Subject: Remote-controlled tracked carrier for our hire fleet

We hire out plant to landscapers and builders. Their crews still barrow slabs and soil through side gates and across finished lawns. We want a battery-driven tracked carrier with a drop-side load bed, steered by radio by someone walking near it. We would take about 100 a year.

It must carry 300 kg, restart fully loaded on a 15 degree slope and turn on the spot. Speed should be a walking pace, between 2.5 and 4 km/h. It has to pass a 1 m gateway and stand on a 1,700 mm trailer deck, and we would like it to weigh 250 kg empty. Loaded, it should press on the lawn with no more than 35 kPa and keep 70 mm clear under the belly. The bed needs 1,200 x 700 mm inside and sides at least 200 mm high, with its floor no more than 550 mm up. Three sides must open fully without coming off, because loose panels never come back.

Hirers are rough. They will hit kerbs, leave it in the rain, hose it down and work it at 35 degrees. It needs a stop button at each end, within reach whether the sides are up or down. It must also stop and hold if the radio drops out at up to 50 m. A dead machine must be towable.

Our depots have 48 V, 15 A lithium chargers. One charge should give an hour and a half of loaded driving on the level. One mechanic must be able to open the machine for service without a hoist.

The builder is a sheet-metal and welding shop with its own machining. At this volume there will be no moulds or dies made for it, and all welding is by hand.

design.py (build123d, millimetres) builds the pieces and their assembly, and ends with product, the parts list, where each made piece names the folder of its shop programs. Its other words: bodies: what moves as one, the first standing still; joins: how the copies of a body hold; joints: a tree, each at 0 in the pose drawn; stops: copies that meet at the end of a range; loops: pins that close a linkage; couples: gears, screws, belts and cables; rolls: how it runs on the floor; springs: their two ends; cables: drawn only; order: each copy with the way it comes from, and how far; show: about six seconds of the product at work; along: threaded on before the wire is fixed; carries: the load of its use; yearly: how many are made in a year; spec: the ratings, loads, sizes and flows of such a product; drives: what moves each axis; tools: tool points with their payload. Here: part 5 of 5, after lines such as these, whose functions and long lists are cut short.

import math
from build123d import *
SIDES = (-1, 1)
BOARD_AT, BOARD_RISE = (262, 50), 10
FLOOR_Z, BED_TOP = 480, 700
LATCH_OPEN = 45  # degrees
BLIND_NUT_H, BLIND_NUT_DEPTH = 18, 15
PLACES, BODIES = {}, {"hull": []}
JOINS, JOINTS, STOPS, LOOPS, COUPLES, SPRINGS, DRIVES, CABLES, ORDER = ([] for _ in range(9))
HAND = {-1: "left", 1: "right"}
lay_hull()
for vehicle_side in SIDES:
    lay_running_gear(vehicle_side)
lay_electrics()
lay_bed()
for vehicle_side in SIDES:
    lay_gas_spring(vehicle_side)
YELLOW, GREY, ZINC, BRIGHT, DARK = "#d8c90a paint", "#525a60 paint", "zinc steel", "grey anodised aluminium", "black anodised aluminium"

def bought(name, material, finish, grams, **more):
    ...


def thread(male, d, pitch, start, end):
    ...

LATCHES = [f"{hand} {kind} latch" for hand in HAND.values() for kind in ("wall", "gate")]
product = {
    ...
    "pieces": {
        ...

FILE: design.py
        "Shaft seal": bought("rotary shaft seal 30 x 47 x 7, type AS, two lips, nbr, stainless spring", "rubber NBR", "black rubber", 16),
        "Shaft key": bought("parallel key DIN6885 A 8 x 7 x 50, steel C45", "steel C45", "steel", 21),
        "Motor key": bought("parallel key DIN6885 A 6 x 6 x 28, steel C45", "steel C45", "steel", 7.5),
        "Large washer M6": bought("heavy washer DIN6340 M6, 17 x 3, heat-treated steel, zinc plated", "steel", ZINC, 4.6),
        "Thrust washer": {"bought": "ISO7089 M16"},
        "Standoff": bought("brass board spacer M3, 10 high, male and female", "brass", "brass", 2, threads=[thread(True, 3, 0.5, (0, 0, 0), (0, 0, -6)), thread(False, 3, 0.5, (0, 0, BOARD_RISE), (0, 0, BOARD_RISE - 7))]),
        "Bolt M6x14": {"bought": "ISO4017 M6x14"},
        "Bolt M8x16": {"bought": "ISO4017 M8x16"},
        "Bolt M8x45": {"bought": "ISO4017 M8x45"},
        "Bolt M10x20": {"bought": "ISO4017 M10x20"},
        "Bolt M10x25": {"bought": "ISO4017 M10x25"},
        "Bolt M10x30": {"bought": "ISO4017 M10x30"},
        "Flange bolt M8x40": bought("hex flange bolt M8 x 40, class 8.8, zinc plated, DIN 6921", "steel, class 8.8", ZINC, 25, threads=[thread(True, 8, 1.25, (0, 0, -18), (0, 0, -40))]),
        "Tension screw": {"bought": "ISO4017 M16x130"},
        "Cap screw M4x10": {"bought": "ISO4762 M4x10"},
        "Cap screw M4x16": {"bought": "ISO4762 M4x16"},
        "Cap screw M8x25": {"bought": "ISO4762 M8x25"},
        "Buffer screw": {"bought": "ISO4762 M5x12", "finish": "blackened steel"},
        "Button screw M5x8": {"bought": "ISO7380 M5x8"},
        "Button screw M5x12": {"bought": "ISO7380 M5x12"},
        "Button screw M5x16": {"bought": "ISO7380 M5x16"},
        "Button screw M6x12": {"bought": "ISO7380 M6x12"},
        "Button screw M6x16": {"bought": "ISO7380 M6x16"},
        "Button screw M8x16": {"bought": "ISO7380 M8x16"},
        "Board screw": {"bought": "ISO7045 M3x6"},
        "Skirt screw": {"bought": "ISO7380 M5x10", "finish": "blackened steel"},
        "Clamp rod": {"bought": "ROD M8x220"},
        "Blind weld nut M10": bought("hexagon weld nut M10 with closed end, unplated", "mild steel S235", GREY, 20, threads=[thread(False, 10, 1.5, (0, 0, 0), (0, 0, BLIND_NUT_DEPTH))]),
        "Thin nut M16": {"bought": "ISO4035 M16"},
        "Stud nut": {"bought": "ISO4032 M10"},
        "Lock nut M4": {"bought": "ISO10511 M4"},
        "Lock nut M5": {"bought": "ISO7040 M5"},
        "Lock nut M8": {"bought": "ISO7040 M8"},
    },
    "bodies": BODIES,
    # Every screw, bolt, rod and spring collar that has no lock nut goes in with medium-strength thread locker, which isn't listed as a join
    "joins": JOINS,
    "joints": JOINTS,
    "stops": STOPS,
    "loops": LOOPS,
    "couples": COUPLES,
    "springs": SPRINGS,
    "drives": DRIVES,
    "rolls": {"along": [-1, 0, 0], "wheels": [[f"{HAND[side]} sprocket", f"Sprocket plate-{k + 1}"] for k, side in enumerate(SIDES)]},
    "tools": [{"on": "Floor-1", "at": [0, 0, FLOOR_Z], "payload_kg": 300}],
    "carries": [{"on": ["Floor-1"], "newtons": 2950}],
    # 48 V, 160 A peak: pack (own protection) - 125 A fuse - isolator - contactor - controller, and back to the pack, in 16 mm2.
    #   Behind the isolator a 5 A fuse guards the 1.5 mm2 leads to the converter and to the precharge resistor, which bridges the contactor.
    #   The charging socket goes through a 20 A fuse, in 4 mm2, to the pack's own port, 15 A, and is dead without the charger. Laden and on the level, a charge lasts about two hours.
    # Motors: each on one 50 A channel (80 A peak) of the controller, 3 x 6 mm2; its Hall encoder on that channel's input, 5 V.
    # 24 V, 5 A: converter to the fan (0.3 A) and the stop board. The board switches the contactor's coil (0.25 A) and each brake (1.05 A).
    #   All three coils are fed through the opening contacts of the rear and the front stop button, in series: a press drops the contactor and shuts both brakes.
    #   The switches of both release levers lie in the same series, on two of the four cores of each brake's lead.
    #   At rated torque 750 W are lost in the hull; 70 m3/h through the filters and the walls' 12 W/K hold the air to 21 K over ambient, and the pack lies in the cool end.
    # 5 V, 0.5 A: regulator on the stop board, for its microcontroller and the receiver. The receiver has an upright aerial at each end, on coaxial leads;
    #   its channels reach the controller through the board, which stops the drives and shuts the brakes when the signal or the controller's ready output is lost.
    "cables": CABLES,
    "order": ORDER,
    "show": [
        {"move": {"roll": 1200}, "seconds": 2.4},
        {"move": {"roll": 700}, "seconds": 1.2},
        {"move": {name: LATCH_OPEN for name in LATCHES}, "seconds": 0.6},
        {"move": {"left wall": 180, "right wall": 180, "tailgate": 180}, "seconds": 1.6},
    ],
    "spec": {"grams": 250000, "volts": 48, "watts": 2600, "loads": [{"joint": f"{hand} sprocket", "newton_metres": 250} for hand in HAND.values()]},
}
